Visit note: builder of small milling machines and machining centres

The customer builds horizontal feed axes driven by ball screws or belts. They want an AC servo motor that they can bolt on along their line and keep running in the field. A stopped machine costs them far more than a spare part. They expect 30,000 motors a year.

**Drive**
- 7 N m at stall, 15 N m peak, 1.2 kW at 2000 rpm, top speed 3000 rpm.
- Works from their present three-phase 200 V amplifier, which gives 20 A at the crest.
- Slow finishing cuts must show no torque marks.
- No holding is needed with the power off.

**Position**
- 131,072 counts a turn, absolute, with turns counted on the amplifier's 6 V battery.
- The amplifier supplies 5 V and reads a serial pair. It must also be told when the winding overheats.
- The position sensor must be exchangeable while the motor stays on the machine.

**Fit**
- 130 mm square flange, pilot 110 h7 and 6 mm high, four M8 screws on a 145 mm circle, put in from the motor's side.
- Plain shaft end 19 h6, 38 mm long, tip 55 mm in front of the mounting face.
- Power receptacle MS3102A18-10P; ten-pin feedback receptacle. Both face the same side.
- At most 185 mm behind the mounting face and 110 mm from the shaft's axis to the top of the connectors. On the other three sides it keeps to the flange's square, give or take 1 mm.
- At most 9 kg, so that one fitter can lift it.

**Loads and surroundings**
- 690 N across the shaft at its tip, 200 N along it.
- Coolant spray and chips: IP65.

It is a middle-priced product: cost counts, but not ahead of running time. We have a general motor works with machining, presses, winding, coating and electronics assembly, and regular suppliers of castings, forgings, mouldings, extrusions, magnets and standard parts.

---

## What the numbers ask for

At 2000 rpm, 1.2 kW is 1200 / 209 = 5.7 N m, so the 7 N m at stall sets the continuous heat. The 15 N m peak must come from 20 A at the crest, or 14.1 A rms. That asks for at least 1.06 N m an ampere. The 200 V supply pulls the other way, because more torque an ampere also means more back-EMF.

The side load at the shaft tip sizes the front bearing. The flange and its screws shape the whole body.

## An octagon that lets the mounting screws pass

The M8 screws lie 72.5 mm from the axis on the diagonals. A square 130 mm body would cover them. An octagon of 130 mm across flats has its flats there, 65 mm out, so a 13 mm screw head passes with 1 mm to spare.

A round body would also pass, but it has no corners for the tie bolts. Their 7 mm holes would move in to a radius of 59.5 mm to keep 2 mm of rim, and behind a slot only about 3.5 mm of yoke would remain beside each hole. Half a pole's flux, about 0.43 mWb over 57 mm of stack, would then need 2.1 T, which saturates the steel. Behind a tooth there would be iron enough, but still only 2 mm of rim, against 3.3 mm in the octagon's corners. In the octagon's corners the bolts sit at 63 mm, about 8.3 mm remains, and the yoke runs at 0.9 T.

The sheets themselves are the outside of the motor, clamped between two housings by four M5 × 90 bolts. An aluminium sleeve 5 mm thick would cut the stack to 120 mm across. With torque going by the square of the diameter, that asks for about 10 mm more stack. It would still fit, but it adds a part and a joint in the heat's way. The price of the bare stack is an outside of bonded, painted sheet edges that must keep coolant out.

Round end sheets of 116 mm centre both housings. A spring sleeve round one bolt sets their angle and earths the sheets.

## Torque without marks

Eight poles face twelve teeth, each with its own coil. Coils spread over several slots would give a smoother field, but their ends cross and need more length. Here the coil ends stand at most 11 mm out of the iron.

Each coil has 40 turns of 1.06 mm wire, and four in series make a phase. At an estimated 0.85 mWb a pole, the constant is 3/√2 × 4 × 160 × 0.00085 = 1.15 N m an ampere.

Eight poles and twelve teeth cog 24 times a turn, every 15°. The magnets therefore stand in two rows turned 7.5° against each other, so that the main cogging of one row opposes the other's. One rotor sheet, turned over for the second row, serves both.

The magnets are bonded and wound with a 0.3 mm glass-fibre band. At 3000 rpm each pulls outward with about 0.0186 kg × 0.034 m × 314² = 62 N. The rotor is 74.6 mm across in a 76 mm bore, which leaves a 0.7 mm gap.

## Shaft and bearings

The bearing centres are 90.5 mm apart, and the tip is 67.5 mm in front of the first. So 690 N at the tip puts 690 × 158 / 90.5 = 1,205 N on the front bearing and 515 N on the rear one. A 6205 goes in front and a 6004 at the rear, both sealed and with C3 clearance, because tight fits and a warm shaft take clearance away.

The front bearing locates the rotor. A 60 K rise opens its aluminium seat by about 0.03 mm, which is all the grip it has, so a screwed steel ring clamps the outer ring. The rear bearing slides against a wave washer as the shaft grows, and an O-ring in its seat keeps it from creeping round.

The shaft is C45. Bending at the root of the 19 mm end is 690 × 38 / 673 = 39 MPa, and at the circlip groove 690 × 60 / 1,340 = 31 MPa, before notch effects.

## A position sensor that comes off whole

A code disc fixed to the motor shaft would be shorter. But the rear bearing has about 0.02 mm of play in its seat. At the 17.5 mm track radius that is 1.1 mrad, or 24 counts, and each exchange would mean aligning glass on a machine.

The encoder is therefore a closed unit with its own pair of 698 bearings, driven through an Oldham slider. Sprung prongs take the backlash out of the slider. The disc has 1,024 lines, interpolated 128 times. An infrared lamp shines through it on to a detector board, and a main board behind counts turns and answers the amplifier.

## Making 30,000 a year

The two housings, the rear plate and the encoder base are die-cast in A380, with draft and 0.5 mm of stock on the flat faces that are machined. Machining them from solid would turn most of each hollow part into chips.

Each motor takes 124 stator and 112 rotor sheets of 0.5 mm, over seven million a year, so they are stamped. The encoder cap is moulded in PBT-GF30. The end insulators and the slider are PPS-GF40. The shaft is turned, hardened under the seal and ground.

Bearings, seals, magnets, wire, receptacles, the lamp and the glass disc are bought.

## Wires and sealing

Three leads run from the power receptacle through a window in the rear housing's web to the coils, and the earth lead has its own screw. Six wires join the feedback receptacle to the main board. Three thermistors, each behind a coil of another phase, are joined in series and plug in under the encoder. The leads have slack, so the receptacle can be lifted and the encoder unplugged.

A lip seal runs on a hardened 24 mm collar. O-rings close the plate, the encoder and its receptacle, a gasket the power receptacle, and sealant the stack's joints and bolt heads.

## Putting it together, and taking it apart

The front bearing and its clamp go into the front housing, then the finished rotor, the circlip and the seal. The magnets would pull the rotor against the teeth, so the wound stator is raised over it on a guided table. The rear housing follows, and the tie bolts go in from the front. Wiring, rear plate, slider and encoder close the motor.

Four M4 screws release the encoder without opening its cap. The new unit's zero must then be stored with the rotor held by direct current.

The tie-bolt heads lie under the mounting face, so opening the motor itself means taking it off the machine.

## Check against the brief

- **7 N m at stall, 1.2 kW at 2000 rpm:** to be tested for heat. Stall takes 6.1 A. At an estimated 0.55 ohm a phase that is 3 × 6.1² × 0.55 = 61 W in cold copper. Warm magnets and copper at 140 °C make it 6.6 A and about 105 W. The brief gives only the amplifier's crest, so the buyer must say if it can give 6.6 A continuously.
- **15 N m peak on 20 A:** 15 / 1.15 × √2 = 18.4 A by calculation, but 19.8 A with warm magnets, which leaves 1% for saturation. So it isn't shown: a longer stack must be worked out, and saturation is to be tested.
- **3000 rpm on 200 V:** not met without field weakening, and to be tested with it. The back-EMF is 1.15 × 314 / √3 = 208 V cold, so the amplifier must weaken the field, and full torque is not available there. This is the cost of the high torque constant. So a question to the buyer, to be answered before release: can your present amplifier weaken the field, and what torque do you need at 3000 rpm?
- **No torque marks:** to be tested.
- **No holding with the power off:** met; there is no brake.
- **131,072 counts, absolute, turns on battery, serial pair on 5 V:** to be tested with the boards. Accuracy is coarser: 0.003 mm of disc eccentricity is 3.6 counts.
- **Overheating reported:** to be tested. At standstill one phase may carry no current while the other two carry 7.5 A, which heats each with 7.5² × 0.55 = 31 W. A single thermistor on the idle phase would miss that. The four coils of a phase share one current, so one thermistor on each phase always watches the hottest. The three are of the PTC type, in series on two leads. Cold, they have at most 750 ohm together, while a single hot one passes 4,000. The main board gives the alarm at 2,200 ohm, so it comes at about 140 °C, and at 155 °C at the latest.
- **Sensor exchange on the machine:** met; four M4 screws and two plugs free it. Storing the zero is to be tested with the boards.
- **Flange, pilot, screws, shaft end, receptacles:** met in nominal size: 130 square, 110 × 6, M8 on 145 from behind, 19 × 38 with its tip at 55, both receptacles on one side. The h7 and h6 are to be gauged.
- **Length behind the face:** met, 165 mm of 185.
- **Height above the axis:** met, 97.3 mm of 110.
- **Within 1 mm of the flange's square on the other three sides:** met; the stack is 130 mm across, like the flange, plus its paint.
- **Mass:** met, 7.8 kg of 9 by a sum of the pieces.
- **690 N and 200 N:** met for strength. Notch factors of 3 at the shaft's root and 5 at its groove give 117 and 155 MPa; C45 bears about 200 in reversed bending. With a bearing rating of 14 kN, constant full load at the tip gives (14,000 / 1,205)³ = 1,570 million turns, or 13,000 hours at 2000 rpm. The 200 N and the washer's 75 N together are under a quarter of the bearing's 1,205 N and don't shorten that. With the belt closer to the flange, the bearing lasts longer.
- **IP65:** to be tested; the stack's joints rely on sealant.
- **Middle price:** not costed; to be worked out before release.

One more weak spot is the slider. At its tightest fit the prongs bend 0.15 mm. That strains them by about 1.5 × 0.9 × 0.15 / 3.5² = 1.7%, and PPS-GF40 breaks at under 2%. Longer or thinner prongs must be drawn, and the extremes of a lot need testing.

design.py (build123d, millimetres) builds the pieces and their assembly, and ends with product, the parts list, where each made piece names the folder of its shop programs. Its other words: bodies: what moves as one, the first standing still; joins: how the copies of a body hold; joints: a tree, each at 0 in the pose drawn; flexible: thin and springy; cables: drawn only; order: each copy with the way it comes from, and how far; show: about six seconds of the product at work; stands: false if it is held, hung or bolted down; mounted: what a wall, door or bench holds; in_place: wound, tied or threaded where it sits; carries: the load of its use; yearly: how many are made in a year; spec: the ratings, loads, sizes and flows of such a product; drives: what moves each axis; tools: tool points with their payload; tolerances: datums, sizes and fits that matter, by piece. Part 1 of 3:

FILE: design.py
"""AC servo motor: 130 mm flange, 7 N m, 3000 rpm, eight poles, with an absolute optical encoder.

Each piece is built about the motor's axis, z, which runs from the shaft end to the encoder; y points to the receptacles.
A station (..._AT) is a distance from the mounting face.
"""

import math
from functools import cache

from build123d import *


# Body and mounting face
FRAME = 130  # across the flange, and across the flats of the body
CORNER_R = 1.5
FLANGE_T, FLANGE_CUT = 6.5, 15
FLANGE_BREAK, FACE_RING_BREAK = 0.3, 0.25  # on the edges that a hand meets
PILOT_D, PILOT_H = 110, 6  # 130 frame: pilot h7, four M8 on a 145 circle
MOUNT_PCD, MOUNT_HOLE, MOUNT_BOSS_D, MOUNT_BOSS_H = 145, 9, 17, 12
KEY_ROOM_D, BLEND_R, EDGE_R = 19, 1.5, 1  # the scallop behind each boss; the flange's inside and outside rounds
FACE_RING_D, FACE_RING_W, FACE_RING_DEPTH = 65, 4, 0.5
SCREW_PCD, TIE_ANGLE, PLATE_SCREW_ANGLE = 126, 22.5, 67.5  # tie bolts and plate screws take turns at the corners
TIE_HOLE, TIE_HEAD_HOLE, TIE_SEAT, TIE_L = 5.5, 9, 9, 90
SLEEVE_D, SLEEVE_BORE, SLEEVE_L, SLEEVE_SEAT = 7, 5.5, 65, 5  # a DIN 7346 spring sleeve round one tie bolt clocks the housings and earths the sheets
REGISTER_D, REGISTER_PLAY, REGISTER_DEPTH = 116, 0.03, 3  # the stack's round ends centre both housings
CHAMFER = 0.5
JOURNAL_GRIP, SEAT_GRIP, SEAT_PLAY = 0.01, 0.03, 0.02  # bearing fits on the diameter: k5, N7 and G7
JOURNAL_K5 = (0.002, 0.011)  # ISO 286, over the bearing's nominal bore of 18 to 30

# Die castings
STOCK = 0.5  # on machined faces
OUTER_DRAFT, INNER_DRAFT, BOSS_DRAFT = 1, 2.2, 3.5
ROOM_AF, ROOM_R, CORNER_BOSS_D, RIB_W = 121, 3, 11, 3
LAND_R, LAND_W, LAND_FOOT = 57.4, 18, 26  # four lands in each housing carry the register
ROOT_R = 1.2

# Front housing
FRONT_L = 29
FRONT_SHELF, FRONT_FLOOR, FRONT_FLOOR_D, FRONT_RIB_TOP = 5, -1.5, 101, 12.5
FRONT_HUB_D = 60
HUB_POCKETS, HUB_POCKET_R, HUB_POCKET_FLOOR, HUB_LAND_W = 8, (22, 24.9), -2.5, 4  # cored between the lands of the bearing's shoulder
SEAL_D, SEAL_W, SEAL_SEAT, SEAL_STOP_D, SEAL_STOP_END = 40, 7, 1.3, 36, 3  # DIN 3760 24 x 40 x 7
FRONT_BEARING = (25, 33.6, 52, 15)  # 6205: bore, inner ring, outside, width
FRONT_BEARING_AT, FRONT_RELIEF_D = 5, 46
CLAMP_D, CLAMP_BORE, CLAMP_T, CLAMP_NIP = 72, 46, 2, 0.15  # the outer ring stands proud of the hub by the nip
CLAMP_PCD, CLAMP_HOLE, CLAMP_BOSS_D = 62, 3.4, 6

# Stator
SHEET_T, STATOR_SHEETS, TEETH = 0.5, 114, 12
END_SHEETS = 5  # round ones, at each end
STACK_L, REGISTER_L = SHEET_T * STATOR_SHEETS, SHEET_T * END_SHEETS
IRON_AT, IRON_L = FRONT_L - REGISTER_L, STACK_L + 2 * REGISTER_L
BORE_D, TOOTH_W, SLOT_MOUTH = 76, 10, 3
TIP_BACK, SLOT_TOP, SLOT_FLOOR, SLOT_R, TIP_R = 39.2, 40.5, 54, 1.25, 0.55  # from the axis, along the slot
LINER_T, LINER_LIP, LINER_CUFF = 0.25, 4.1, 3  # the lips lie under the tooth tips; the cuffs give 3.25 of creepage
SLOT_PLAY = 0.05  # the liners slide in with this play, which the resin fills
SPOKE_H, INSULATOR_H, INSULATOR_ID, INSULATOR_OD = 4, 11.5, 110, 113.2
CHEEK_START, CHEEK_T, CHEEK_W, CHEEK_FOOT = 39.2, 1.6, 15, 3.2  # its wings keep the liners from slipping
COIL_START, COIL_END, COIL_THIN, COIL_THICK, COIL_PLAY = 41, 52, 4.05, 6.95, 0.02  # a lane as wide as the slot's mouth is left for the needle
THERMISTOR_D, THERMISTOR_L, THERMISTOR_ANGLES = 2.4, 9, (-30, -60, -90)  # behind the rear ends of three coils, one of each phase

# Rotor
POLES, ROTOR_SHEETS, SKEW = 8, 112, 7.5
CORE_D, CORE_BORE, CORE_RIB_W, CORE_RIB_H = 65, 28.1, 1.4, 0.8
KEY_W, KEY_R, KEYWAY_W, KEYWAY_R = 5.9, 12.5, 6, 12.3
MAGNET_T, MAGNET_EDGE, MAGNET_ARC, BAND_T = 4.5, 1.5, 42, 0.3
RING_D, RING_T = 73, 2.5  # bonded, since a shrunk aluminium ring lets go when the rotor is hot
CORE_L = SHEET_T * ROTOR_SHEETS
CORE_AT = FRONT_L + (STACK_L - CORE_L) / 2

# Rear housing
REAR_AT = FRONT_L + STACK_L
REAR_L, REAR_PARTING, REAR_STEP = 40, 22, 0.5
WEB_T, WEB_WINDOW_W, WEB_WINDOW_START, WEB_WINDOW_END = 4, 26, 36, 55
REAR_HUB_D, REAR_HUB_START, REAR_HUB_END, REAR_OPENING = 50, 7, 29, 35
REAR_BEARING = (20, 27, 42, 12)  # 6004
REAR_BEARING_START, WAVE_WASHER, WAVE_H = 11, (41.6, 35, 0.5), 2  # the wave washer is 4 high when free
WAVE_SHIM = (42, 30, 1)  # DIN 988: keeps the washer off the aluminium, and is picked to set its height
CREEP_RING, CREEP_GROOVE, CREEP_Z = (41.5, 1.5), (44.4, 2), 16  # an O-ring keeps the sliding ring from creeping round when warm
PLATE_CORING, TIE_CORING = (4, 124, 27), (5.5, 127, 20.5)  # pockets in the corners: diameter, circle, floor
SENSOR_HOLE_D, SENSOR_HOLE = 9, (50.5, -34)  # passes the thermistor's plug; radius and angle
EARTH_R, EARTH_ANGLE, EARTH_BOSS_D, EARTH_TOP = 40, 15, 9, 30
SPIGOT_D, SPIGOT_H, SPIGOT_PLAY, SPIGOT_LEAD = 118, 6.5, 0.05, (0.55, 1.2)  # the plate's spigot
POWER_Z, POWER_SEAT, POWER_W, POWER_R = 21.5, 74, 35, 3.5  # MS3102, shell size 18
POWER_PITCH, POWER_WINDOW, POWER_WINDOW_R = 27, 28.5, 11.5
GASKET_T, GASKET_SET = 1, 0.8  # the receptacle's gasket, free and squeezed

# Shaft
SHAFT_TIP, SHAFT_D, SHAFT_L, COLLAR_D = -55, 19, 38, 24  # shaft end h6
JOURNAL_AT, SHOULDER_D, CORE_SEAT_D, REAR_SHOULDER_D = 1.8, 31, 28.03, 24
SHAFT_CLIP_GROOVE, SHAFT_CLIP_SLOT, SHAFT_CLIP_T = 23.9, 1.3, 1.2  # DIN 471 25 x 1.2
SHAFT_END, CENTRE_D, REAR_CENTRE_D = 115, 4, 9  # the rear centre runs on below the coupling's slot
COUPLING_D, SLOT_W, SLOT_DEPTH, SLOT_LEAD = 18, 5, 3.3, 0.4  # Oldham coupling
SLIDER_T, SLIDER_BORE, TONGUE_W, TONGUE_H, COUPLING_PLAY = 3, 2.5, 4.8, 3, 1
TONGUE_LEAD, PAD_START = (0.4, 0.6), 5.5
PRONG_T, SLIT_W, SLIT_START, CROWN_AT, CROWN_R, CROWN_NIP = 0.9, 1, 4.2, 7.7, 0.5, 0.08  # two prongs press each tongue on to its pads
PRONG_TOLERANCE = 0.05  # from the pads, either way
SLOT_TOLERANCE = 0.02  # on the width of both slots, either way: every prong presses, and none is bent too far

# Rear plate
PLATE_AT = REAR_AT + REAR_L
PLATE_AF, PLATE_T, PAD_H, PAD_MARGIN = 128.4, 7, 1.5, 1.2
PLATE_SEAM, PLATE_STEP = 3.5, 0.25
PLATE_HEAD_HOLE, PLATE_HEAD_SEAT = 7.5, 3
PLATE_CEILING, PLATE_BOSS_D, PLATE_BOSS_H, PLATE_BORE = 4, 9, 4, 60
ORING_CORD, GROOVE_W, GROOVE_DEPTH = 2, 2.7, 1.5
ORING_BORE, GROOVE_D = 74, 78  # stretched on to the groove's inner wall
PLATE_ORING_BORE, SPIGOT_LAND = 114, 1.5  # the groove lies under unbroken bore, between the lead window and the lead-in

# Encoder base and cap
BASE_AT = PLATE_AT + PLATE_T + PAD_H
BASE_W, LUG_REACH, NOTCH_FLOOR, NOTCH_W, BASE_T = 89, 49.5, 42, 12.6, 5
LUG_PCD, LUG_ANGLE = 92, 14  # a screw on each side of each diagonal
DECK_D, DECK_TOP, DECK_T, RIM_H = 67.2, 7, 3.5, 1
BASE_SPIGOT_H, BASE_HUB_D, BASE_HUB_END, BASE_OPENING = 3, 25, -8, 16
ENCODER_BEARING = (8, 11.5, 19, 6)  # 698
BASE_SHOULDER, PRELOAD_SPACER = 6, (14, 8, 1)  # DIN 988, between the inner rings
PRELOAD_WASHER = (18.6, 15.3, 0.25)  # 1.9 high when free, it pushes the outer rings apart with 25 N
RELIEF_R, RELIEF_ARC, RELIEF_DEPTH = (13.8, 26.8), 78, 0.8  # under the detector board's copper
CAP_AT = BASE_AT + BASE_T
CAP_AF, CAP_H, CAP_FLANGE_T, CAP_DRAFT = 72.6, 25.5, 4, 1.2
CAP_WALL, CAP_BAY_R, CAP_BAY_W, SEAT_POCKET = 2.5, 37, 24, (4, 7.4, 5)  # the receptacle's seat is cored from both sides
BACKING_D, BACKING_START = 4, 5  # ribs that keep the receptacle's screw holes blind
TOWER_W, TOWER_H, TOWER_RIB_H, TOWER_POCKET, TOWER_SEAT = 9.2, 11, 23.5, 6, 3.5
CAP_HEAD_HOLE = 7.3
PANEL_W, PANEL_H, PANEL_Y, PANEL_DEPTH = 57, 14, -14, 0.3
SIGNAL_Z, SIGNAL_SEAT, SIGNAL_W, SIGNAL_L = 14.5, 40, 38, 19  # JN2 receptacle, ten pins
SIGNAL_CLEAR, SIGNAL_SEAT_END = 38.6, 24
SIGNAL_PITCH = (32, 13)
SIGNAL_WINDOW, SIGNAL_ORING, SIGNAL_GLAND = 12, (11.5, 1.5), (15.6, 1.15)

# Encoder, inside; heights are from the base's underside
BOARD_D, BOARD_T, BOARD_BORE, BOARD_PCD, BOARD_ANGLE, BOARD_HOLE = 58, 1.6, 8, 51, 60, 2.7
DUST_RING_D, DUST_RING_WALL, DUST_RING_H = 60, 1.6, 11
DUST_RING_FOOT = 2  # the ring is widest here, so that its parting line and gate stand above the base's rim
DISC_D, DISC_BORE, DISC_T, DISC_Z, TRACK_R = 39, 12, 1.1, 9.4, 17.5  # the tracks lie 0.5 over the detector
DISC_FLOAT = 0.15  # a side, for centring the tracks on the running spindle
HUB_D, HUB_BORE, HUB_FLANGE_T, HUB_TOP, ABUTMENT_D = 20, 6, 1.6, 11.5, 10.5
BOND_PLAY = 0.03  # for retaining compound, on the diameter
HEAD_L, LAMP_SEAT, LAMP_DEPTH = 5, 10.2, 4.2
LAMP_D, LAMP_L, LAMP_FLANGE, LAMP_PITCH = 4.7, 6.2, (5.4, 0.3), 2.54  # TO-18 can with a lens
DETECTOR_R, DETECTOR_ARC, DETECTOR_T = (13, 27.5), 104, 1
DETECTOR_SCREWS = ((24.3, 45), (24.3, -45))  # radius and angle, outside the disc
STACKER_R, STACKER_ANGLE, STACKER_ROWS, SOCKET_Y = 23.3, 25, 8, 16
SENSOR_R, SENSOR_ANGLE, SENSOR_WINDOW = 21, -26, 8.5  # the thermistor's socket looks through the deck
BOARD_Z = DECK_TOP + DUST_RING_H

# Labels
LABEL_T, LABEL_R, NAMEPLATE, NAMEPLATE_AT, CAP_LABEL, CAP_LABEL_Y = 0.1, 0.5, (50, 50), 57, (49, 19), 6.5

# Tapped holes: thread, pitch, length of thread, depth of the drill
TIE_THREAD = (5, 0.8, 15, 17.5)
PLATE_THREAD = (4, 0.7, 9, 11)
POWER_THREAD = (3, 0.5, 7, 8.5)
ENCODER_THREAD = (4, 0.7, 8.2, 9.8)
CLAMP_THREAD = (3, 0.5, 9, 10.5)
DRILL_POINT = 140


def polar(radius, angle):
    return (radius * math.cos(math.radians(angle)), radius * math.sin(math.radians(angle)))


def circle_of(diameter, count, first):
    return [polar(diameter / 2, first + 360 * k / count) for k in range(count)]


def slope(angle):
    return math.tan(math.radians(angle))


MOUNT_POINTS = circle_of(MOUNT_PCD, 4, 45)
TIE_POINTS = circle_of(SCREW_PCD, 4, TIE_ANGLE)
SLEEVE_POINT = TIE_POINTS[0]
CLAMP_POINTS = circle_of(CLAMP_PCD, 4, 0)
PLATE_POINTS = circle_of(SCREW_PCD, 4, PLATE_SCREW_ANGLE)
ENCODER_POINTS = circle_of(LUG_PCD, 4, 45 + LUG_ANGLE)
CAP_POINTS = circle_of(LUG_PCD, 4, 45 - LUG_ANGLE)
BOARD_POINTS = circle_of(BOARD_PCD, 3, BOARD_ANGLE)
DETECTOR_POINTS = [polar(*place) for place in DETECTOR_SCREWS]
EARTH_POINT = polar(EARTH_R, EARTH_ANGLE)
POWER_POINTS = [(x * POWER_PITCH / 2, y * POWER_PITCH / 2) for x, y in ((1, 1), (-1, 1), (-1, -1), (1, -1))]
SIGNAL_POINTS = [(x * SIGNAL_PITCH[0] / 2, y * SIGNAL_PITCH[1] / 2) for x, y in ((1, 1), (-1, 1), (-1, -1), (1, -1))]
SENSOR_POINT, SENSOR_HOLE_POINT = polar(SENSOR_R, SENSOR_ANGLE), polar(*SENSOR_HOLE)


# Sketches and cutters that several pieces share

def level(z):
    return Plane.XY.offset(z)


def top_plane(y, z):
    """A plane that faces the receptacles' side."""
    return Plane((0, y, z), x_dir=(1, 0, 0), z_dir=(0, 1, 0))


def half_section(points):
    """A closed outline of (radius, z), to be revolved."""
    with BuildSketch(Plane.XZ) as section:
        Polygon(*points, align=None)
    return section.sketch


def octagon(across, radius, z=0):
    with BuildSketch(level(z)) as outline:
        RegularPolygon(across / 2, 8, major_radius=False, rotation=22.5)
        fillet(outline.vertices(), radius)
    return outline.sketch


def room_outline(z, first_land):
    """The room round the coil ends, with a boss for each tie bolt and a land on every second wall."""
    wall = ROOM_AF / 2
    with BuildSketch(level(z)) as outline:
        RegularPolygon(wall, 8, major_radius=False, rotation=22.5)
        with PolarLocations(0, 4, start_angle=first_land):
            Polygon((wall, -LAND_FOOT / 2), (wall, LAND_FOOT / 2), (LAND_R, LAND_W / 2), (LAND_R, -LAND_W / 2), align=None, mode=Mode.SUBTRACT)
        with Locations(*TIE_POINTS):
            Circle(CORNER_BOSS_D / 2, mode=Mode.SUBTRACT)
        fillet(outline.vertices(), ROOM_R)
    return outline.sketch


def register_profile(face, way):
    """The seat for a round end of the stack, from the joint face into the housing."""
    radius, floor = (REGISTER_D + REGISTER_PLAY) / 2, face + way * REGISTER_DEPTH
    return [(radius + 0.3, face), (radius, face + way * CHAMFER), (radius, floor), (LAND_R - 1, floor)]


def sector(radii, angle):
    """A part of a ring, about +x."""
    (inner, outer), half = radii, angle / 2
    with BuildSketch() as outline:
        with BuildLine():
            ThreePointArc(polar(outer, -half), (outer, 0), polar(outer, half))
            Line(polar(outer, half), polar(inner, half))
            ThreePointArc(polar(inner, half), (inner, 0), polar(inner, -half))
            Line(polar(inner, -half), polar(outer, -half))
        make_face()
    return outline.sketch


def coupling_slot():
    """Along x and down from z = 0, with a lead-in on both flanks."""
    side = [(SLOT_W / 2 + SLOT_LEAD, 0), (SLOT_W / 2, -SLOT_LEAD), (SLOT_W / 2, -SLOT_DEPTH)]
    with BuildPart() as slot:
        with BuildSketch(Plane.YZ):
            Polygon(*side, *[(-y, z) for y, z in side[::-1]], align=None)
        extrude(amount=COUPLING_D, both=True)
    return slot.part


def encoder_outline(z, margin=0):
    """The encoder's flange: a square whose cut corners are notched between two lugs."""
    with BuildSketch(level(z)) as outline:
        Rectangle(BASE_W + 2 * margin, BASE_W + 2 * margin)
        Rectangle(2 * (LUG_REACH + margin), 2 * (LUG_REACH + margin), rotation=45, mode=Mode.INTERSECT)
        with PolarLocations(NOTCH_FLOOR + margin, 4, start_angle=45):
            Rectangle(NOTCH_W, NOTCH_W - 2 * margin, align=(Align.MIN, Align.CENTER), mode=Mode.SUBTRACT)
        fillet(outline.vertices(), 2.5)
    return outline.sketch


def peg(diameter, start, end, draft):
    """A cone from z = start, where it has that diameter, to z = end; it narrows by the draft."""
    narrow = diameter / 2 - abs(end - start) * slope(draft)
    with BuildPart() as cone:
        revolve(half_section([(0, start), (diameter / 2, start), (narrow, end), (0, end)]), Axis.Z)
    return cone.part


def stepped_hole(*steps, mouth=0.3):
    """A hole down from z = 0 through steps of (diameter, depth), with a chamfered mouth."""
    points, top = [(0, 0), (steps[0][0] / 2 + mouth, 0)], mouth
    for diameter, depth in steps:
        points += [(diameter / 2, -top), (diameter / 2, -depth)]
        top = depth
    with BuildPart() as hole:
        revolve(half_section([*dict.fromkeys(points), (0, -top)]), Axis.Z)
    return hole.part


def tapped_hole(thread, pitch, length, depth):
    """A blind thread down from z = 0, with the drill's run-out and point."""
    core = (thread - pitch) / 2
    with BuildPart() as hole:
        add(stepped_hole((thread, length), mouth=0.2))
        revolve(half_section([(0, 0), (core, 0), (core, -depth), (0, -depth - core / slope(DRILL_POINT / 2))]), Axis.Z)
    return hole.part


def oring_groove(z):
    inner, outer = (GROOVE_D - GROOVE_W) / 2, (GROOVE_D + GROOVE_W) / 2
    return half_section([(inner, z), (outer, z), (outer, z - GROOVE_DEPTH), (inner, z - GROOVE_DEPTH)])


def edges_at(part, z):
    return part.edges().filter_by(lambda edge: abs((edge @ 0).Z - z) + abs((edge @ 0.5).Z - z) < 1e-4)


# Front housing

FRONT_SEAT_D, FRONT_SEAT_END = FRONT_BEARING[2] - SEAT_GRIP, FRONT_BEARING_AT + FRONT_BEARING[3]
FRONT_HUB_TOP, FRONT_HUB_FACE = FRONT_SEAT_END - CLAMP_NIP, (CLAMP_PCD + CLAMP_BOSS_D) / 2 + 1.5
FRONT_REGISTER = register_profile(FRONT_L, -1)
SEAL_BORE = [(SEAL_D / 2 + 0.3, -PILOT_H), (SEAL_D / 2, -PILOT_H + 0.8), (SEAL_D / 2, SEAL_SEAT), (SEAL_STOP_D / 2, SEAL_SEAT)]
FRONT_BORE = [
    (FRONT_SEAT_D / 2 + CHAMFER, FRONT_HUB_TOP), (FRONT_SEAT_D / 2, FRONT_HUB_TOP - CHAMFER), (FRONT_SEAT_D / 2, FRONT_BEARING_AT),
    (FRONT_RELIEF_D / 2, FRONT_BEARING_AT), (FRONT_RELIEF_D / 2, SEAL_STOP_END), (SEAL_STOP_D / 2, SEAL_STOP_END), (SEAL_STOP_D / 2, SEAL_SEAT)]
PILOT_PROFILE = [(PILOT_D / 2 - 1, -PILOT_H), (PILOT_D / 2, -PILOT_H + 1), (PILOT_D / 2, 0)]


def hub_pockets():
    with BuildPart() as pockets:
        with BuildSketch(level(FRONT_BEARING_AT + STOCK)) as ring:
            Circle(HUB_POCKET_R[1])
            Circle(HUB_POCKET_R[0], mode=Mode.SUBTRACT)
            with PolarLocations(HUB_POCKET_R[0], HUB_POCKETS, start_angle=180 / HUB_POCKETS):
                Rectangle(2 * HUB_LAND_W, HUB_LAND_W, mode=Mode.SUBTRACT)
            fillet(ring.vertices(), 1)
        extrude(amount=FRONT_BEARING_AT + STOCK - HUB_POCKET_FLOOR, dir=(0, 0, -1), taper=BOSS_DRAFT)
        fillet(edges_at(pockets, HUB_POCKET_FLOOR), 0.5)
    return pockets.part


def front_room():
    """The room for the front coil ends."""
    with BuildPart() as room:
        extrude(room_outline(FRONT_L + STOCK, 0), amount=FRONT_L + STOCK - FRONT_SHELF, dir=(0, 0, -1), taper=INNER_DRAFT)
        add(peg(FRONT_FLOOR_D, FRONT_SHELF, FRONT_FLOOR, BOSS_DRAFT + 1))
        add(peg(FRONT_HUB_D + 2, FRONT_FLOOR, FRONT_HUB_TOP + STOCK, INNER_DRAFT), mode=Mode.SUBTRACT)
        with Locations(*CLAMP_POINTS):
            add(peg(CLAMP_BOSS_D + 1.7, FRONT_FLOOR, FRONT_HUB_TOP + STOCK, INNER_DRAFT), mode=Mode.SUBTRACT)
        with BuildSketch(level(FRONT_FLOOR)):
            with PolarLocations((FRONT_HUB_D + ROOM_AF) / 4, 8):
                Rectangle((ROOM_AF - FRONT_HUB_D) / 2 + 6, RIB_W + 1)
        extrude(amount=FRONT_RIB_TOP - FRONT_FLOOR, taper=INNER_DRAFT + 0.3, mode=Mode.SUBTRACT)
        shelf = [edge for edge in edges_at(room, FRONT_SHELF) if math.hypot((edge @ 0.5).X, (edge @ 0.5).Y) > FRONT_FLOOR_D / 2 + 0.1]
        fillet([*shelf, *edges_at(room, FRONT_FLOOR)], ROOT_R)
    return room.part


def flange_outline(inset=0):
    with BuildSketch(level(-STOCK)) as outline:
        Rectangle(FRAME - 2 * inset, FRAME - 2 * inset)
        chamfer(outline.vertices(), FLANGE_CUT - inset * (2 - math.sqrt(2)))
        fillet(outline.vertices(), 2 * CORNER_R - inset)
    return outline.sketch


def front_shell():
    with BuildPart() as shell:
        extrude(octagon(FRAME, CORNER_R, -STOCK), amount=FRONT_L + 2 * STOCK, taper=OUTER_DRAFT)
    return shell.part


def mount_bosses():
    """Each is round outside, and runs straight into the wall."""
    with BuildPart() as bosses:
        with BuildSketch(level(FLANGE_T - BLEND_R)):
            with PolarLocations((MOUNT_PCD - MOUNT_BOSS_D) / 2, 4, start_angle=45):
                SlotCenterToCenter(MOUNT_BOSS_D, MOUNT_BOSS_D)
        extrude(amount=MOUNT_BOSS_H - FLANGE_T + BLEND_R, taper=BOSS_DRAFT)
        fillet(edges_at(bosses, MOUNT_BOSS_H), EDGE_R)
    return bosses.part


def flange_blends():
    """The rounds from the flange's back up the bosses and the wall; they end where the flange's own edge begins."""
    with BuildPart() as blends:
        Box(2 * FRAME, 2 * FRAME, FLANGE_T, align=(Align.CENTER, Align.CENTER, Align.MIN))
        add([front_shell(), mount_bosses()])
        fillet(blends.faces().filter_by_position(Axis.Z, FLANGE_T - 0.01, FLANGE_T + 0.01)[0].inner_wires().edges(), BLEND_R)
        extrude(flange_outline(EDGE_R), amount=FLANGE_T + STOCK + BLEND_R + 1, taper=OUTER_DRAFT, mode=Mode.INTERSECT)
    return blends.part


@cache
def front_casting():
    with BuildPart() as casting:
        extrude(flange_outline(), amount=FLANGE_T + STOCK, taper=OUTER_DRAFT)
        fillet(edges_at(casting, FLANGE_T), EDGE_R - 0.1)
        add([front_shell(), mount_bosses()])
        add(flange_blends())
        add(peg(PILOT_D + 2 * STOCK + 0.5, -STOCK, -PILOT_H - STOCK, INNER_DRAFT))
        with Locations(*MOUNT_POINTS):
            add(peg(KEY_ROOM_D, FRONT_L + STOCK, MOUNT_BOSS_H, OUTER_DRAFT + 0.2), mode=Mode.SUBTRACT)
            add(peg(MOUNT_HOLE - STOCK, MOUNT_BOSS_H, -STOCK, INNER_DRAFT), mode=Mode.SUBTRACT)
        add(front_room(), mode=Mode.SUBTRACT)
        # cored bores
        add(peg(SEAL_D - 2 * STOCK, -PILOT_H - STOCK, SEAL_SEAT - STOCK, BOSS_DRAFT + 0.5), mode=Mode.SUBTRACT)
        add(peg(FRONT_BEARING[2] - STOCK, FRONT_HUB_TOP + STOCK, FRONT_BEARING_AT + STOCK, INNER_DRAFT), mode=Mode.SUBTRACT)
        add(peg(FRONT_RELIEF_D - 2 * STOCK, FRONT_BEARING_AT + STOCK, SEAL_STOP_END + STOCK, 5), mode=Mode.SUBTRACT)
        add(peg(SEAL_STOP_D - 2 * STOCK, SEAL_STOP_END + STOCK, SEAL_SEAT - STOCK, 5), mode=Mode.SUBTRACT)
        add(hub_pockets(), mode=Mode.SUBTRACT)
        with Locations(*TIE_POINTS):
            add(peg(TIE_HEAD_HOLE - STOCK, -STOCK, TIE_SEAT - STOCK, BOSS_DRAFT), mode=Mode.SUBTRACT)
            add(peg(TIE_HOLE - 0.3, FRONT_L + STOCK, TIE_SEAT - STOCK, INNER_DRAFT), mode=Mode.SUBTRACT)
    return casting.part


def make_front_housing():
    with BuildPart() as housing:
        add(front_casting())
        split(bisect_by=level(FRONT_L), keep=Keep.BOTTOM)
        revolve(half_section([(0, -2 * PILOT_H), (0, -PILOT_H), *PILOT_PROFILE, (FRAME, 0), (FRAME, -2 * PILOT_H)]), Axis.Z, mode=Mode.SUBTRACT)
        chamfer(housing.faces().filter_by_position(Axis.Z, -0.01, 0.01).sort_by(SortBy.AREA)[-1].outer_wire().edges(), FLANGE_BREAK)
        revolve(half_section([(0, -PILOT_H), *SEAL_BORE, *FRONT_BORE[-2::-1], (FRONT_HUB_FACE, FRONT_HUB_TOP), *FRONT_REGISTER[::-1], (0, FRONT_L)]), Axis.Z, mode=Mode.SUBTRACT)
        with Locations(*[(*point, FRONT_HUB_TOP) for point in CLAMP_POINTS]):
            add(tapped_hole(*CLAMP_THREAD), mode=Mode.SUBTRACT)
        flank = [(FACE_RING_W / 2 + FACE_RING_BREAK, 0), (FACE_RING_W / 2, FACE_RING_BREAK), (FACE_RING_W / 2, FACE_RING_DEPTH)]
        revolve(half_section([(FACE_RING_D / 2 + side * x, z - PILOT_H) for side in (1, -1) for x, z in flank[::side]]), Axis.Z, mode=Mode.SUBTRACT)
        with Locations(*[Location(point, (180, 0, 0)) for point in MOUNT_POINTS]):
            add(stepped_hole((MOUNT_HOLE, MOUNT_BOSS_H)), mode=Mode.SUBTRACT)
        with Locations(*[(*point, MOUNT_BOSS_H) for point in MOUNT_POINTS]):
            CounterSinkHole(MOUNT_HOLE / 2, MOUNT_HOLE / 2 + FLANGE_BREAK, depth=MOUNT_BOSS_H, counter_sink_angle=90)
        with Locations(*[Location(point, (180, 0, 0)) for point in TIE_POINTS]):
            add(stepped_hole((TIE_HEAD_HOLE, TIE_SEAT), (TIE_HOLE, FRONT_L)), mode=Mode.SUBTRACT)
        with Locations((*SLEEVE_POINT, FRONT_L)):
            add(stepped_hole((SLEEVE_D, SLEEVE_SEAT)), mode=Mode.SUBTRACT)
    return housing.part


def make_bearing_clamp():
    """Its screws draw it down on the front bearing's outer ring, which then has no end float and can't creep."""
    with BuildPart() as clamp:
        with BuildSketch():
            Circle(CLAMP_D / 2)
            Circle(CLAMP_BORE / 2, mode=Mode.SUBTRACT)
            with Locations(*CLAMP_POINTS):
                Circle(CLAMP_HOLE / 2, mode=Mode.SUBTRACT)
        extrude(amount=CLAMP_T)
    return clamp.part


# Rear housing; z = 0 is its face on the stack

REAR_SEAT_D, WAVE_SEAT = REAR_BEARING[2] + SEAT_PLAY, REAR_BEARING_START + REAR_BEARING[3] + WAVE_H + WAVE_SHIM[2]
WEB_FRONT, WEB_BACK = REAR_PARTING - WEB_T / 2, REAR_PARTING + WEB_T / 2
REAR_BORE = [
    (REAR_SEAT_D / 2 + CHAMFER, REAR_HUB_START), (REAR_SEAT_D / 2, REAR_HUB_START + 2 * CHAMFER), (REAR_SEAT_D / 2, WAVE_SEAT),
    (REAR_OPENING / 2, WAVE_SEAT), (REAR_OPENING / 2, REAR_HUB_END)]
REAR_REGISTER, SPIGOT_FLOOR = register_profile(0, 1), REAR_L - SPIGOT_H - 0.3
SPIGOT_SEAT = [(SPIGOT_D / 2 + SPIGOT_LEAD[0], REAR_L), (SPIGOT_D / 2, REAR_L - SPIGOT_LEAD[1]), (SPIGOT_D / 2, SPIGOT_FLOOR), (SPIGOT_D / 2 - 1.5, SPIGOT_FLOOR)]


def rear_rooms():
    """The room for the rear coil ends, and the wiring room behind the web."""
    with BuildPart() as coil_room:
        extrude(room_outline(-STOCK, 45), amount=WEB_FRONT + STOCK, taper=INNER_DRAFT)
        add(peg(REAR_HUB_D + 1, WEB_FRONT, REAR_HUB_START - STOCK, BOSS_DRAFT), mode=Mode.SUBTRACT)
        fillet(edges_at(coil_room, WEB_FRONT), ROOT_R)
        with PolarLocations(PLATE_CORING[1] / 2, 4, start_angle=PLATE_SCREW_ANGLE):
            add(peg(PLATE_CORING[0], WEB_FRONT - ROOT_R, PLATE_CORING[2], BOSS_DRAFT + 0.5))
    with BuildPart() as wiring_room:
        add(peg(SPIGOT_D - STOCK, REAR_L + STOCK, WEB_BACK, INNER_DRAFT + 0.3))
        add(peg(REAR_HUB_D, WEB_BACK, REAR_HUB_END, BOSS_DRAFT + 1), mode=Mode.SUBTRACT)
        with Locations(EARTH_POINT):
            add(peg(EARTH_BOSS_D + 1, WEB_BACK, EARTH_TOP + STOCK, BOSS_DRAFT + 1), mode=Mode.SUBTRACT)
        with BuildSketch(level(WEB_BACK)):
            with PolarLocations((REAR_HUB_D + ROOM_AF) / 4, 4, start_angle=45):
                Rectangle((ROOM_AF - REAR_HUB_D) / 2 + 4, RIB_W + 0.5)
        extrude(amount=REAR_HUB_END - WEB_BACK - 1, taper=5, mode=Mode.SUBTRACT)
        fillet(edges_at(wiring_room, WEB_BACK), ROOT_R)
    return coil_room.part, wiring_room.part


def tie_coring():
    """Pockets behind the tie bolts' blind threads."""
    diameter, circle, floor = TIE_CORING
    with BuildPart() as pockets:
        with PolarLocations(circle / 2, 4, start_angle=TIE_ANGLE):
            add(peg(diameter, REAR_L + STOCK, floor, INNER_DRAFT + 0.3))
    return pockets.part


def lead_window():
    """The opening under the power receptacle."""
    with BuildPart() as window:
        with BuildSketch(top_plane(POWER_SEAT + STOCK, POWER_Z)):
            RectangleRounded(POWER_WINDOW, POWER_WINDOW, POWER_WINDOW_R)
        extrude(amount=POWER_SEAT + STOCK - WEB_WINDOW_END + 2.5, dir=(0, -1, 0), taper=INNER_DRAFT)
    return window.part


@cache
def rear_casting():
    with BuildPart() as casting:
        extrude(octagon(FRAME, CORNER_R, REAR_PARTING), amount=REAR_PARTING + STOCK, dir=(0, 0, -1), taper=OUTER_DRAFT)
        extrude(octagon(FRAME - 2 * REAR_STEP, CORNER_R, REAR_PARTING), amount=REAR_L + STOCK - REAR_PARTING, taper=OUTER_DRAFT + 0.1)
        # seat of the power receptacle, on a flared foot
        with BuildSketch(top_plane(FRAME / 2 - 2, POWER_Z)):
            RectangleRounded(POWER_W + 0.6, POWER_W + 0.6, POWER_R + 0.3)
        extrude(amount=POWER_SEAT + STOCK - FRAME / 2 + 2, taper=OUTER_DRAFT + 0.6)
        with BuildSketch(top_plane(FRAME / 2 - 1.5, POWER_Z)):
            RectangleRounded(POWER_W + 3, POWER_W + 3, POWER_R + 1.5)
        extrude(amount=3, taper=30)
        for room in rear_rooms():
            add(room, mode=Mode.SUBTRACT)
        # way for the leads
        with BuildSketch(level(WEB_FRONT - 2)):
            with Locations((0, WEB_WINDOW_START)):
                RectangleRounded(WEB_WINDOW_W, WEB_WINDOW_END - WEB_WINDOW_START, ROOM_R, align=(Align.CENTER, Align.MIN))
        extrude(amount=WEB_T + 4, taper=5, mode=Mode.SUBTRACT)
        add(lead_window(), mode=Mode.SUBTRACT)
        # cored bores
        add(peg(REAR_BEARING[2] - STOCK, REAR_HUB_START - STOCK, WAVE_SEAT - STOCK, INNER_DRAFT + 0.1), mode=Mode.SUBTRACT)
        add(peg(REAR_OPENING - 2 * STOCK, REAR_HUB_END, WAVE_SEAT - STOCK, 5), mode=Mode.SUBTRACT)
        with Locations(*TIE_POINTS):
            add(peg(4, -STOCK, 11, 3), mode=Mode.SUBTRACT)
        with Locations(*PLATE_POINTS):
            add(peg(3.2, REAR_L + STOCK, REAR_L - 7.5, BOSS_DRAFT), mode=Mode.SUBTRACT)
        add(tie_coring(), mode=Mode.SUBTRACT)
    return casting.part


def make_rear_housing():
    with BuildPart() as housing:
        add(rear_casting())
        split(bisect_by=level(0), keep=Keep.TOP)
        split(bisect_by=level(REAR_L), keep=Keep.BOTTOM)
        split(bisect_by=top_plane(POWER_SEAT, 0), keep=Keep.BOTTOM)
        revolve(half_section([(0, 0), *REAR_REGISTER, (REAR_HUB_D / 2 + 2, REAR_HUB_START), *REAR_BORE, (0, REAR_HUB_END)]), Axis.Z, mode=Mode.SUBTRACT)
        revolve(half_section([(0, REAR_L), *SPIGOT_SEAT, (0, SPIGOT_FLOOR)]), Axis.Z, mode=Mode.SUBTRACT)
        with BuildSketch(level(CREEP_Z)):
            Circle(CREEP_GROOVE[0] / 2)
        extrude(amount=CREEP_GROOVE[1], mode=Mode.SUBTRACT)
        with Locations((*SENSOR_HOLE_POINT, WEB_BACK)):
            add(stepped_hole((SENSOR_HOLE_D, WEB_T)), mode=Mode.SUBTRACT)
        with Locations((0, 0, REAR_L)):
            with Locations(*PLATE_POINTS):
                add(tapped_hole(*PLATE_THREAD), mode=Mode.SUBTRACT)
        with Locations(*[Location(point, (180, 0, 0)) for point in TIE_POINTS]):
            add(tapped_hole(*TIE_THREAD), mode=Mode.SUBTRACT)
        with Locations(Location(SLEEVE_POINT, (180, 0, 0))):
            add(stepped_hole((SLEEVE_D, SLEEVE_SEAT)), mode=Mode.SUBTRACT)
        with Locations(top_plane(POWER_SEAT, POWER_Z)):
            with Locations(*POWER_POINTS):
                add(tapped_hole(*POWER_THREAD), mode=Mode.SUBTRACT)
        with Locations((*EARTH_POINT, EARTH_TOP)):
            Cylinder(EARTH_BOSS_D, 2 * STOCK, align=(Align.CENTER, Align.CENTER, Align.MIN), mode=Mode.SUBTRACT)  # bare face for the terminal
            add(stepped_hole((4, EARTH_TOP - WEB_FRONT), mouth=0.2), mode=Mode.SUBTRACT)  # M4
    return housing.part


# Rear plate; z = 0 is its face on the housing

PAD_TOP = PLATE_T + PAD_H
SPIGOT_R = (SPIGOT_D - SPIGOT_PLAY) / 2
PLATE_SPIGOT = [(SPIGOT_R - 0.4, -SPIGOT_H), (SPIGOT_R, -SPIGOT_H + 0.4), (SPIGOT_R, 0)]
SPIGOT_GROOVE_D = SPIGOT_D - 2 * GROOVE_DEPTH
PLATE_BORE_PROFILE = [(PLATE_BORE / 2 + CHAMFER, PAD_TOP), (PLATE_BORE / 2, PAD_TOP - CHAMFER), (PLATE_BORE / 2, 0)]


@cache
def plate_casting():
    with BuildPart() as pocket:
        add(peg(SPIGOT_D - 7, -SPIGOT_H - STOCK, PLATE_CEILING, BOSS_DRAFT))
        with Locations(*ENCODER_POINTS):
            add(peg(PLATE_BOSS_D + 1, PLATE_CEILING, -PLATE_BOSS_H, BOSS_DRAFT), mode=Mode.SUBTRACT)
        fillet(edges_at(pocket, PLATE_CEILING), ROOT_R)
    with BuildPart() as casting:
        extrude(octagon(PLATE_AF, CORNER_R, -STOCK), amount=PLATE_SEAM + STOCK, taper=INNER_DRAFT)
        extrude(octagon(PLATE_AF - 2 * PLATE_STEP, CORNER_R, -STOCK), amount=PLATE_T + STOCK, taper=INNER_DRAFT)
        fillet(edges_at(casting, PLATE_T), 0.8)
        extrude(encoder_outline(PLATE_T, PAD_MARGIN), amount=PAD_H + STOCK, taper=5)
        fillet(casting.faces().filter_by_position(Axis.Z, PLATE_T - 0.01, PLATE_T + 0.01)[0].inner_wires().edges(), 0.6)
        add(peg(SPIGOT_D + 3 * STOCK, -STOCK, -SPIGOT_H - STOCK, BOSS_DRAFT))
        add(pocket.part, mode=Mode.SUBTRACT)
        with Locations(*ENCODER_POINTS):
            add(peg(PLATE_BOSS_D + 1, PLATE_CEILING, -PLATE_BOSS_H, BOSS_DRAFT))
            add(peg(3.1, PAD_TOP + STOCK, PAD_TOP - 5, 4.2), mode=Mode.SUBTRACT)
        add(peg(PLATE_BORE - 2 * STOCK, PAD_TOP + STOCK, PLATE_CEILING, 5), mode=Mode.SUBTRACT)
        with Locations(*PLATE_POINTS):
            add(peg(PLATE_HEAD_HOLE - 2 * STOCK, PLATE_T, PLATE_HEAD_SEAT + STOCK, 5), mode=Mode.SUBTRACT)
    return casting.part


def make_rear_plate():
    with BuildPart() as plate:
        add(plate_casting())
        split(bisect_by=level(PAD_TOP), keep=Keep.BOTTOM)
        revolve(half_section([(0, -2 * SPIGOT_H), (0, -SPIGOT_H), *PLATE_SPIGOT, (FRAME, 0), (FRAME, -2 * SPIGOT_H)]), Axis.Z, mode=Mode.SUBTRACT)
        with BuildSketch(level(-SPIGOT_LAND)):
            Circle(SPIGOT_D / 2)
            Circle(SPIGOT_GROOVE_D / 2, mode=Mode.SUBTRACT)
        extrude(amount=-GROOVE_W, mode=Mode.SUBTRACT)
        revolve(half_section([(0, PAD_TOP), *PLATE_BORE_PROFILE, (0, 0)]), Axis.Z, mode=Mode.SUBTRACT)
        revolve(oring_groove(PAD_TOP), Axis.Z, mode=Mode.SUBTRACT)
        with Locations(*[(*point, PAD_TOP) for point in ENCODER_POINTS]):
            add(tapped_hole(*ENCODER_THREAD), mode=Mode.SUBTRACT)
        with Locations(*[(*point, PLATE_T) for point in PLATE_POINTS]):
            CounterBoreHole(4.5 / 2, PLATE_HEAD_HOLE / 2, PLATE_T - PLATE_HEAD_SEAT, depth=PLATE_T)
    return plate.part


# Encoder base; z = 0 is its face on the plate

BASE_SEAT_D, BASE_SEAT_END = ENCODER_BEARING[2] + BOND_PLAY, BASE_SHOULDER - 2 * ENCODER_BEARING[3] - PRELOAD_SPACER[2]
ENCODER_BEARING_Z = (BASE_SHOULDER - ENCODER_BEARING[3], BASE_SEAT_END)
BASE_SPIGOT_R = (PLATE_BORE - SPIGOT_PLAY) / 2
BASE_SPIGOT = [(BASE_SPIGOT_R - CHAMFER, -BASE_SPIGOT_H), (BASE_SPIGOT_R, -BASE_SPIGOT_H + CHAMFER), (BASE_SPIGOT_R, 0)]
BASE_BORE = [
    (BASE_SEAT_D / 2 + CHAMFER, BASE_HUB_END), (BASE_SEAT_D / 2, BASE_HUB_END + CHAMFER), (BASE_SEAT_D / 2, BASE_SHOULDER),
    (BASE_OPENING / 2, BASE_SHOULDER), (BASE_OPENING / 2, DECK_TOP)]
RIM_R = DUST_RING_D / 2 + 0.15
BASE_RIM = [(DECK_D / 2 - CHAMFER, DECK_TOP + RIM_H), (DECK_D / 2, DECK_TOP + RIM_H - CHAMFER), (DECK_D / 2, BASE_T)]
BASE_BOSS_END = -1.5


@cache
def base_casting():
    with BuildPart() as pocket:
        add(peg(PLATE_BORE - 5, -BASE_SPIGOT_H - STOCK, DECK_TOP - DECK_T, BOSS_DRAFT + 0.5))
        add(peg(BASE_HUB_D + 1, DECK_TOP - DECK_T, BASE_HUB_END - STOCK, BOSS_DRAFT), mode=Mode.SUBTRACT)
        fillet(edges_at(pocket, DECK_TOP - DECK_T), ROOT_R)
        with Locations(*BOARD_POINTS):
            add(peg(7, DECK_TOP - DECK_T, BASE_BOSS_END, BOSS_DRAFT + 1), mode=Mode.SUBTRACT)
    with BuildPart() as casting:
        extrude(encoder_outline(-STOCK, 0.2), amount=BASE_T + 2 * STOCK, taper=INNER_DRAFT)
        add(peg(DECK_D + 2 * STOCK, BASE_T + STOCK, DECK_TOP + RIM_H + STOCK, BOSS_DRAFT))
        add(peg(2 * (RIM_R - STOCK), DECK_TOP + RIM_H + STOCK, DECK_TOP + STOCK, 10), mode=Mode.SUBTRACT)
        add(peg(PLATE_BORE + 2 * STOCK, -STOCK, -BASE_SPIGOT_H - STOCK, BOSS_DRAFT))
        add(pocket.part, mode=Mode.SUBTRACT)
        add(peg(BASE_HUB_D + 1, DECK_TOP - DECK_T, BASE_HUB_END - STOCK, BOSS_DRAFT))
        add(peg(ENCODER_BEARING[2] - STOCK, BASE_HUB_END - STOCK, BASE_SHOULDER - STOCK, 2.5), mode=Mode.SUBTRACT)
        add(peg(BASE_OPENING - 2 * STOCK, DECK_TOP + STOCK, BASE_SHOULDER - STOCK, 7), mode=Mode.SUBTRACT)
        with BuildSketch(level(DECK_TOP + STOCK)) as relief:
            add(sector(RELIEF_R, RELIEF_ARC))
            fillet(relief.vertices(), 1.5)
        extrude(amount=RELIEF_DEPTH + STOCK, dir=(0, 0, -1), taper=10, mode=Mode.SUBTRACT)
    return casting.part


def make_encoder_base():
    with BuildPart() as base:
        add(base_casting())
        revolve(half_section([
            (0, 2 * BASE_HUB_END), (0, BASE_HUB_END), (BASE_HUB_D / 2 + 2, BASE_HUB_END), (BASE_HUB_D / 2 + 2, -BASE_SPIGOT_H),
            *BASE_SPIGOT, (BASE_W, 0), (BASE_W, 2 * BASE_HUB_END)]), Axis.Z, mode=Mode.SUBTRACT)
        revolve(half_section([
            (0, 2 * DECK_TOP), (0, DECK_TOP), (RIM_R, DECK_TOP), (RIM_R, DECK_TOP + RIM_H), *BASE_RIM, (BASE_W, BASE_T), (BASE_W, 2 * DECK_TOP)]), Axis.Z, mode=Mode.SUBTRACT)
        revolve(half_section([(0, BASE_HUB_END), *BASE_BORE, (0, DECK_TOP)]), Axis.Z, mode=Mode.SUBTRACT)
        revolve(oring_groove(BASE_T), Axis.Z, mode=Mode.SUBTRACT)
        for points, diameter in ((ENCODER_POINTS, 4.5), (CAP_POINTS, 3), (BOARD_POINTS, 2.5), (DETECTOR_POINTS, 2), ([SENSOR_POINT], SENSOR_WINDOW)):  # clearance, M3, M2.5, M2, socket
            with Locations(*points):
                Hole(diameter / 2, depth=2 * DECK_TOP)
    return base.part


# Encoder cap; z = 0 is its rim

def cap_tower():
    """A deep lug for one of the cap's own screws, along +x: two ribs rise from it to the wall."""
    reach, side = polar(LUG_PCD / 2, -LUG_ANGLE)
    wall = CAP_AF / 2 - CAP_WALL / 2
    with BuildPart() as tower:
        with BuildSketch(Plane.XY):
            with Locations((wall, side)):
                Rectangle(LUG_REACH + 2 - wall, TOWER_W + 0.4, align=(Align.MIN, Align.CENTER))
        extrude(amount=CAP_H - 1, taper=0.6)
        with BuildSketch(Plane.XZ):
            Polygon((wall - 1, CAP_H), (wall - 1, TOWER_RIB_H + 1), (reach + 1.5, TOWER_H), (LUG_REACH + 3, TOWER_H), (LUG_REACH + 3, CAP_H), align=None)
        extrude(amount=CAP_AF, both=True, mode=Mode.SUBTRACT)
    return tower.part


def cap_body():
    with BuildPart() as body:
        extrude(octagon(CAP_AF, CORNER_R), amount=CAP_H, taper=CAP_DRAFT)
        fillet(edges_at(body, CAP_H), 0.8)
    return body.part

def cap_room():
    with BuildPart() as room:
        extrude(octagon(CAP_AF - 2 * CAP_WALL, 2), amount=CAP_H - CAP_WALL, taper=CAP_DRAFT)
        fillet(edges_at(room, CAP_H - CAP_WALL), 1)
        for width, height in ((CAP_BAY_W, SIGNAL_SEAT_END - CAP_WALL), (SIGNAL_CLEAR - CAP_WALL - 1, BACKING_START)):
            with BuildSketch():
                Circle(CAP_BAY_R)
                Rectangle(width, 2 * CAP_AF, align=(Align.CENTER, Align.MIN), mode=Mode.INTERSECT)
            extrude(amount=height, taper=0.6)
        with Locations(*[(side * (SIGNAL_PITCH[0] - 1) / 2, CAP_AF / 2 - CAP_WALL) for side in (-1, 1)]):
            add(peg(BACKING_D + 0.6, CAP_H, BACKING_START, 0.6), mode=Mode.SUBTRACT)
    return room.part


def cap_seat():
    with BuildPart() as seat:
        with BuildSketch(level(TOWER_SEAT)):
            with Locations((0, SIGNAL_SEAT)):
                Rectangle(SIGNAL_CLEAR + 0.4, CAP_AF / 3)
        extrude(amount=SIGNAL_SEAT_END - TOWER_SEAT, taper=0.6)
        split(bisect_by=top_plane(SIGNAL_SEAT, 0), keep=Keep.BOTTOM)
        fillet(edges_at(seat, SIGNAL_SEAT_END).filter_by(Axis.Y), 2)
    return seat.part


def cap_ports():
    """What the side core forms in the seat of the feedback receptacle: a window in an O-ring's gland, two pockets and four pilot holes."""
    with BuildPart() as ports:
        with Locations(top_plane(SIGNAL_SEAT, SIGNAL_Z)):
            add(peg(SIGNAL_WINDOW, 0, CAP_AF / 2 - 2 * CAP_WALL - SIGNAL_SEAT, 0.6))
            add(peg(SIGNAL_GLAND[0], 0, -SIGNAL_GLAND[1], 0.6))
        with BuildSketch(top_plane(SIGNAL_SEAT, SIGNAL_Z)):
            with GridLocations(SIGNAL_PITCH[0] - 1, 0, 2, 1):
                RectangleRounded(*SEAT_POCKET[:2], 1)
        extrude(amount=SEAT_POCKET[2], dir=(0, -1, 0), taper=1)
        with Locations(top_plane(SIGNAL_SEAT, SIGNAL_Z)):
            with Locations(*SIGNAL_POINTS):
                add(peg(2.15, 0, -6.4, 0.5))
    return ports.part


def make_encoder_cap():
    with BuildPart() as pockets:
        with BuildSketch(level(CAP_H)):
            with PolarLocations(0, 4, start_angle=45):
                with Locations(polar(LUG_PCD / 2, -LUG_ANGLE)):
                    with Locations((-TOWER_POCKET, 0)):
                        SlotCenterToCenter(2 * TOWER_POCKET, TOWER_POCKET + 0.4)
        extrude(amount=CAP_H - TOWER_SEAT, dir=(0, 0, -1), taper=0.6)
    with BuildPart() as cap:
        with PolarLocations(0, 4, start_angle=45):
            add(cap_tower())
        with BuildSketch(level(0)):
            Rectangle(2 * BASE_W, 2 * BASE_W)
        extrude(amount=CAP_FLANGE_T)
        extrude(encoder_outline(0), amount=CAP_H, taper=0.6, mode=Mode.INTERSECT)
        add(pockets.part, mode=Mode.SUBTRACT)
        add(cap_body())
        add(cap_seat())
        with Locations((0, SIGNAL_SEAT, CAP_FLANGE_T)):
            Box(SIGNAL_CLEAR, CAP_H, CAP_H, align=(Align.CENTER, Align.MIN, Align.MIN), mode=Mode.SUBTRACT)  # room for the receptacle's plate
        add(cap_room(), mode=Mode.SUBTRACT)
        add(cap_ports(), mode=Mode.SUBTRACT)
        with Locations(*CAP_POINTS):
            add(peg(3.4, 0, TOWER_SEAT, 0.6), mode=Mode.SUBTRACT)
        with Locations(*ENCODER_POINTS):
            add(peg(CAP_HEAD_HOLE, CAP_FLANGE_T, 0, 0.6), mode=Mode.SUBTRACT)
        with BuildSketch(level(CAP_H)):
            with Locations((0, PANEL_Y)):
                RectangleRounded(PANEL_W, PANEL_H, 3)
        extrude(amount=-PANEL_DEPTH, mode=Mode.SUBTRACT)
    return cap.part


# Stator

def slot_side(along, play=0):
    """Half the width of a slot, that far from the axis."""
    half = math.pi / TEETH
    return along * math.tan(half) - (TOOTH_W / 2 + play) / math.cos(half)


def slot_corners():
    """A slot along +x, with its mouth: x, y and the radius of each corner."""
    side = [(BORE_D / 2 - 1.5, SLOT_MOUTH / 2, 0.3), (TIP_BACK, SLOT_MOUTH / 2, 0.3), (SLOT_TOP, slot_side(SLOT_TOP), TIP_R), (SLOT_FLOOR, slot_side(SLOT_FLOOR), SLOT_R)]
    return [(x, -y, r) for x, y, r in side] + side[::-1]


def rounded_outline(corners):
    with BuildSketch() as outline:
        Polygon(*[corner[:2] for corner in corners], align=None)
        for x, y, radius in corners:
            fillet(outline.vertices().sort_by_distance((x, y, 0))[0], radius)
    return outline.sketch


def stator_sheet(rim):
    with BuildPart() as sheet:
        with BuildSketch():
            add(rim)
            Circle(BORE_D / 2, mode=Mode.SUBTRACT)
            with PolarLocations(0, TEETH, start_angle=180 / TEETH):
                add(rounded_outline(slot_corners()), mode=Mode.SUBTRACT)
        extrude(amount=SHEET_T)
    return sheet.part


def make_stator_sheet():
    with BuildSketch() as rim:
        add(octagon(FRAME, CORNER_R))
        with Locations(*TIE_POINTS):
            Circle(SLEEVE_D / 2, mode=Mode.SUBTRACT)
    return stator_sheet(rim.sketch)


def make_stator_end_sheet():
    """Bonded to each end of the stack, these form the spigots for the housings."""
    with BuildSketch() as rim:
        Circle(REGISTER_D / 2)
    return stator_sheet(rim.sketch)


TIP_ANGLE = math.degrees(math.atan2(slot_side(SLOT_TOP) - SLOT_MOUTH / 2, SLOT_TOP - TIP_BACK))
LINER_L, LINER_TOP, LINER_FLOOR = IRON_L + 2 * LINER_CUFF, SLOT_TOP + SLOT_PLAY, SLOT_FLOOR - SLOT_PLAY


def make_slot_liner():
    """A channel that lies on the slot's floor, flanks and tooth tips, and stands out at both ends."""
    along, across = polar(LINER_LIP, TIP_ANGLE)
    top, floor = slot_side(LINER_TOP, SLOT_PLAY), slot_side(LINER_FLOOR, SLOT_PLAY)
    side = [(LINER_TOP - along, top - across), (LINER_TOP, top), (LINER_FLOOR, floor)]
    with BuildPart() as liner:
        with BuildSketch(level(-LINER_CUFF)):
            with BuildLine():
                FilletPolyline(*[(x, -y) for x, y in side], *side[::-1], radius=[TIP_R, SLOT_R, SLOT_R, TIP_R])
                offset(amount=LINER_T, side=Side.LEFT)
            make_face()
        extrude(amount=LINER_L, dir=(0, 0, 1))
    return liner.part


def spoke_pockets():
    """The spokes are cored from below, for an even wall."""
    start = CHEEK_START + CHEEK_T
    with BuildPart() as pockets:
        with BuildSketch():
            with PolarLocations(start, TEETH):
                RectangleRounded(INSULATOR_ID / 2 - start, TOOTH_W - 2 * CHEEK_T, 1, align=(Align.MIN, Align.CENTER))
        extrude(amount=SPOKE_H - CHEEK_T, taper=2)
    return pockets.part


def make_end_insulator():
    """A ring with a spoke on each tooth, and a cheek that keeps the coil out of the bore."""
    with BuildPart() as tooth:
        with BuildSketch(Plane.YZ.offset(CHEEK_START)) as spoke:
            Rectangle(TOOTH_W, SPOKE_H, align=(Align.CENTER, Align.MIN))
            fillet(spoke.vertices().group_by(Axis.Y)[-1], 1)
        extrude(amount=INSULATOR_ID / 2 + 0.5 - CHEEK_START)
        with BuildSketch(level(CHEEK_FOOT)):
            with Locations((CHEEK_START + CHEEK_T / 2, 0)):
                RectangleRounded(CHEEK_T, CHEEK_W, 0.6)
        extrude(amount=INSULATOR_H - 2 - CHEEK_FOOT, taper=0.6)
    with BuildPart() as insulator:
        lean = INSULATOR_H * slope(0.6)
        revolve(half_section([(INSULATOR_ID / 2, 0), (INSULATOR_OD / 2, 0), (INSULATOR_OD / 2 - lean, INSULATOR_H), (INSULATOR_ID / 2 + lean, INSULATOR_H)]), Axis.Z)
        with PolarLocations(0, TEETH):
            add(tooth.part)
        add(spoke_pockets(), mode=Mode.SUBTRACT)
    return insulator.part


COIL_WINDOW = (TOOTH_W + 2 * (SLOT_PLAY + LINER_T + COIL_PLAY), IRON_L + 2 * SPOKE_H)


def coil_build(radius):
    """How thick the turns lie, that far from the axis."""
    return COIL_THIN + (COIL_THICK - COIL_THIN) * (radius - COIL_START) / (COIL_END - COIL_START)


def make_coil():
    """40 turns round the tooth on +x; z = 0 is the middle of the stack."""
    width, length = COIL_WINDOW
    with BuildPart() as coil:
        for radius in (COIL_START, COIL_END):
            with BuildSketch(Plane.YZ.offset(radius)):
                RectangleRounded(width + 2 * coil_build(radius), length + 2 * coil_build(radius), 1 + coil_build(radius))
        loft(ruled=True)
        with BuildSketch(Plane.YZ.offset(COIL_START)):
            RectangleRounded(width, length, 1)
        extrude(amount=COIL_END - COIL_START, mode=Mode.SUBTRACT)
    return coil.part


# Rotor

RING_AT = CORE_AT - RING_T
CORE_SEAT_END = CORE_AT + CORE_L + RING_T + 1
REAR_BEARING_AT = REAR_AT + REAR_BEARING_START
REAR_JOURNAL_END = REAR_BEARING_AT + REAR_BEARING[3] + 1
COLLAR_AT = SHAFT_TIP + SHAFT_L
FRONT_JOURNAL, REAR_JOURNAL = FRONT_BEARING[0] + JOURNAL_GRIP, REAR_BEARING[0] + JOURNAL_GRIP
SHAFT_FRONT = [
    (SHAFT_D / 2 - CHAMFER, SHAFT_TIP), (SHAFT_D / 2, SHAFT_TIP + CHAMFER), (SHAFT_D / 2, COLLAR_AT),
    (COLLAR_D / 2 - 0.6, COLLAR_AT), (COLLAR_D / 2, COLLAR_AT + 1.5), (COLLAR_D / 2, JOURNAL_AT - 1),
    (FRONT_JOURNAL / 2, JOURNAL_AT), (FRONT_JOURNAL / 2, FRONT_SEAT_END),
    (SHOULDER_D / 2 - 0.3, FRONT_SEAT_END), (SHOULDER_D / 2, FRONT_SEAT_END + 0.3), (SHOULDER_D / 2, RING_AT)]
SHAFT_REAR = [
    (COUPLING_D / 2 - CHAMFER, SHAFT_END), (COUPLING_D / 2, SHAFT_END - CHAMFER), (COUPLING_D / 2, REAR_JOURNAL_END + 1),
    (REAR_JOURNAL / 2, REAR_JOURNAL_END), (REAR_JOURNAL / 2, REAR_BEARING_AT),
    (REAR_SHOULDER_D / 2 - 0.3, REAR_BEARING_AT), (REAR_SHOULDER_D / 2, REAR_BEARING_AT - 0.3), (REAR_SHOULDER_D / 2, CORE_SEAT_END),
    (CORE_SEAT_D / 2 - 0.4, CORE_SEAT_END), (CORE_SEAT_D / 2, CORE_SEAT_END - 1), (CORE_SEAT_D / 2, RING_AT), (SHOULDER_D / 2, RING_AT)]
CENTRE_DEPTH, REAR_CENTRE_DEPTH = CENTRE_D / 2 / slope(30), REAR_CENTRE_D / 2 / slope(30)
KEYWAY_START, KEYWAY_FLARE = RING_AT + 2.5, 2
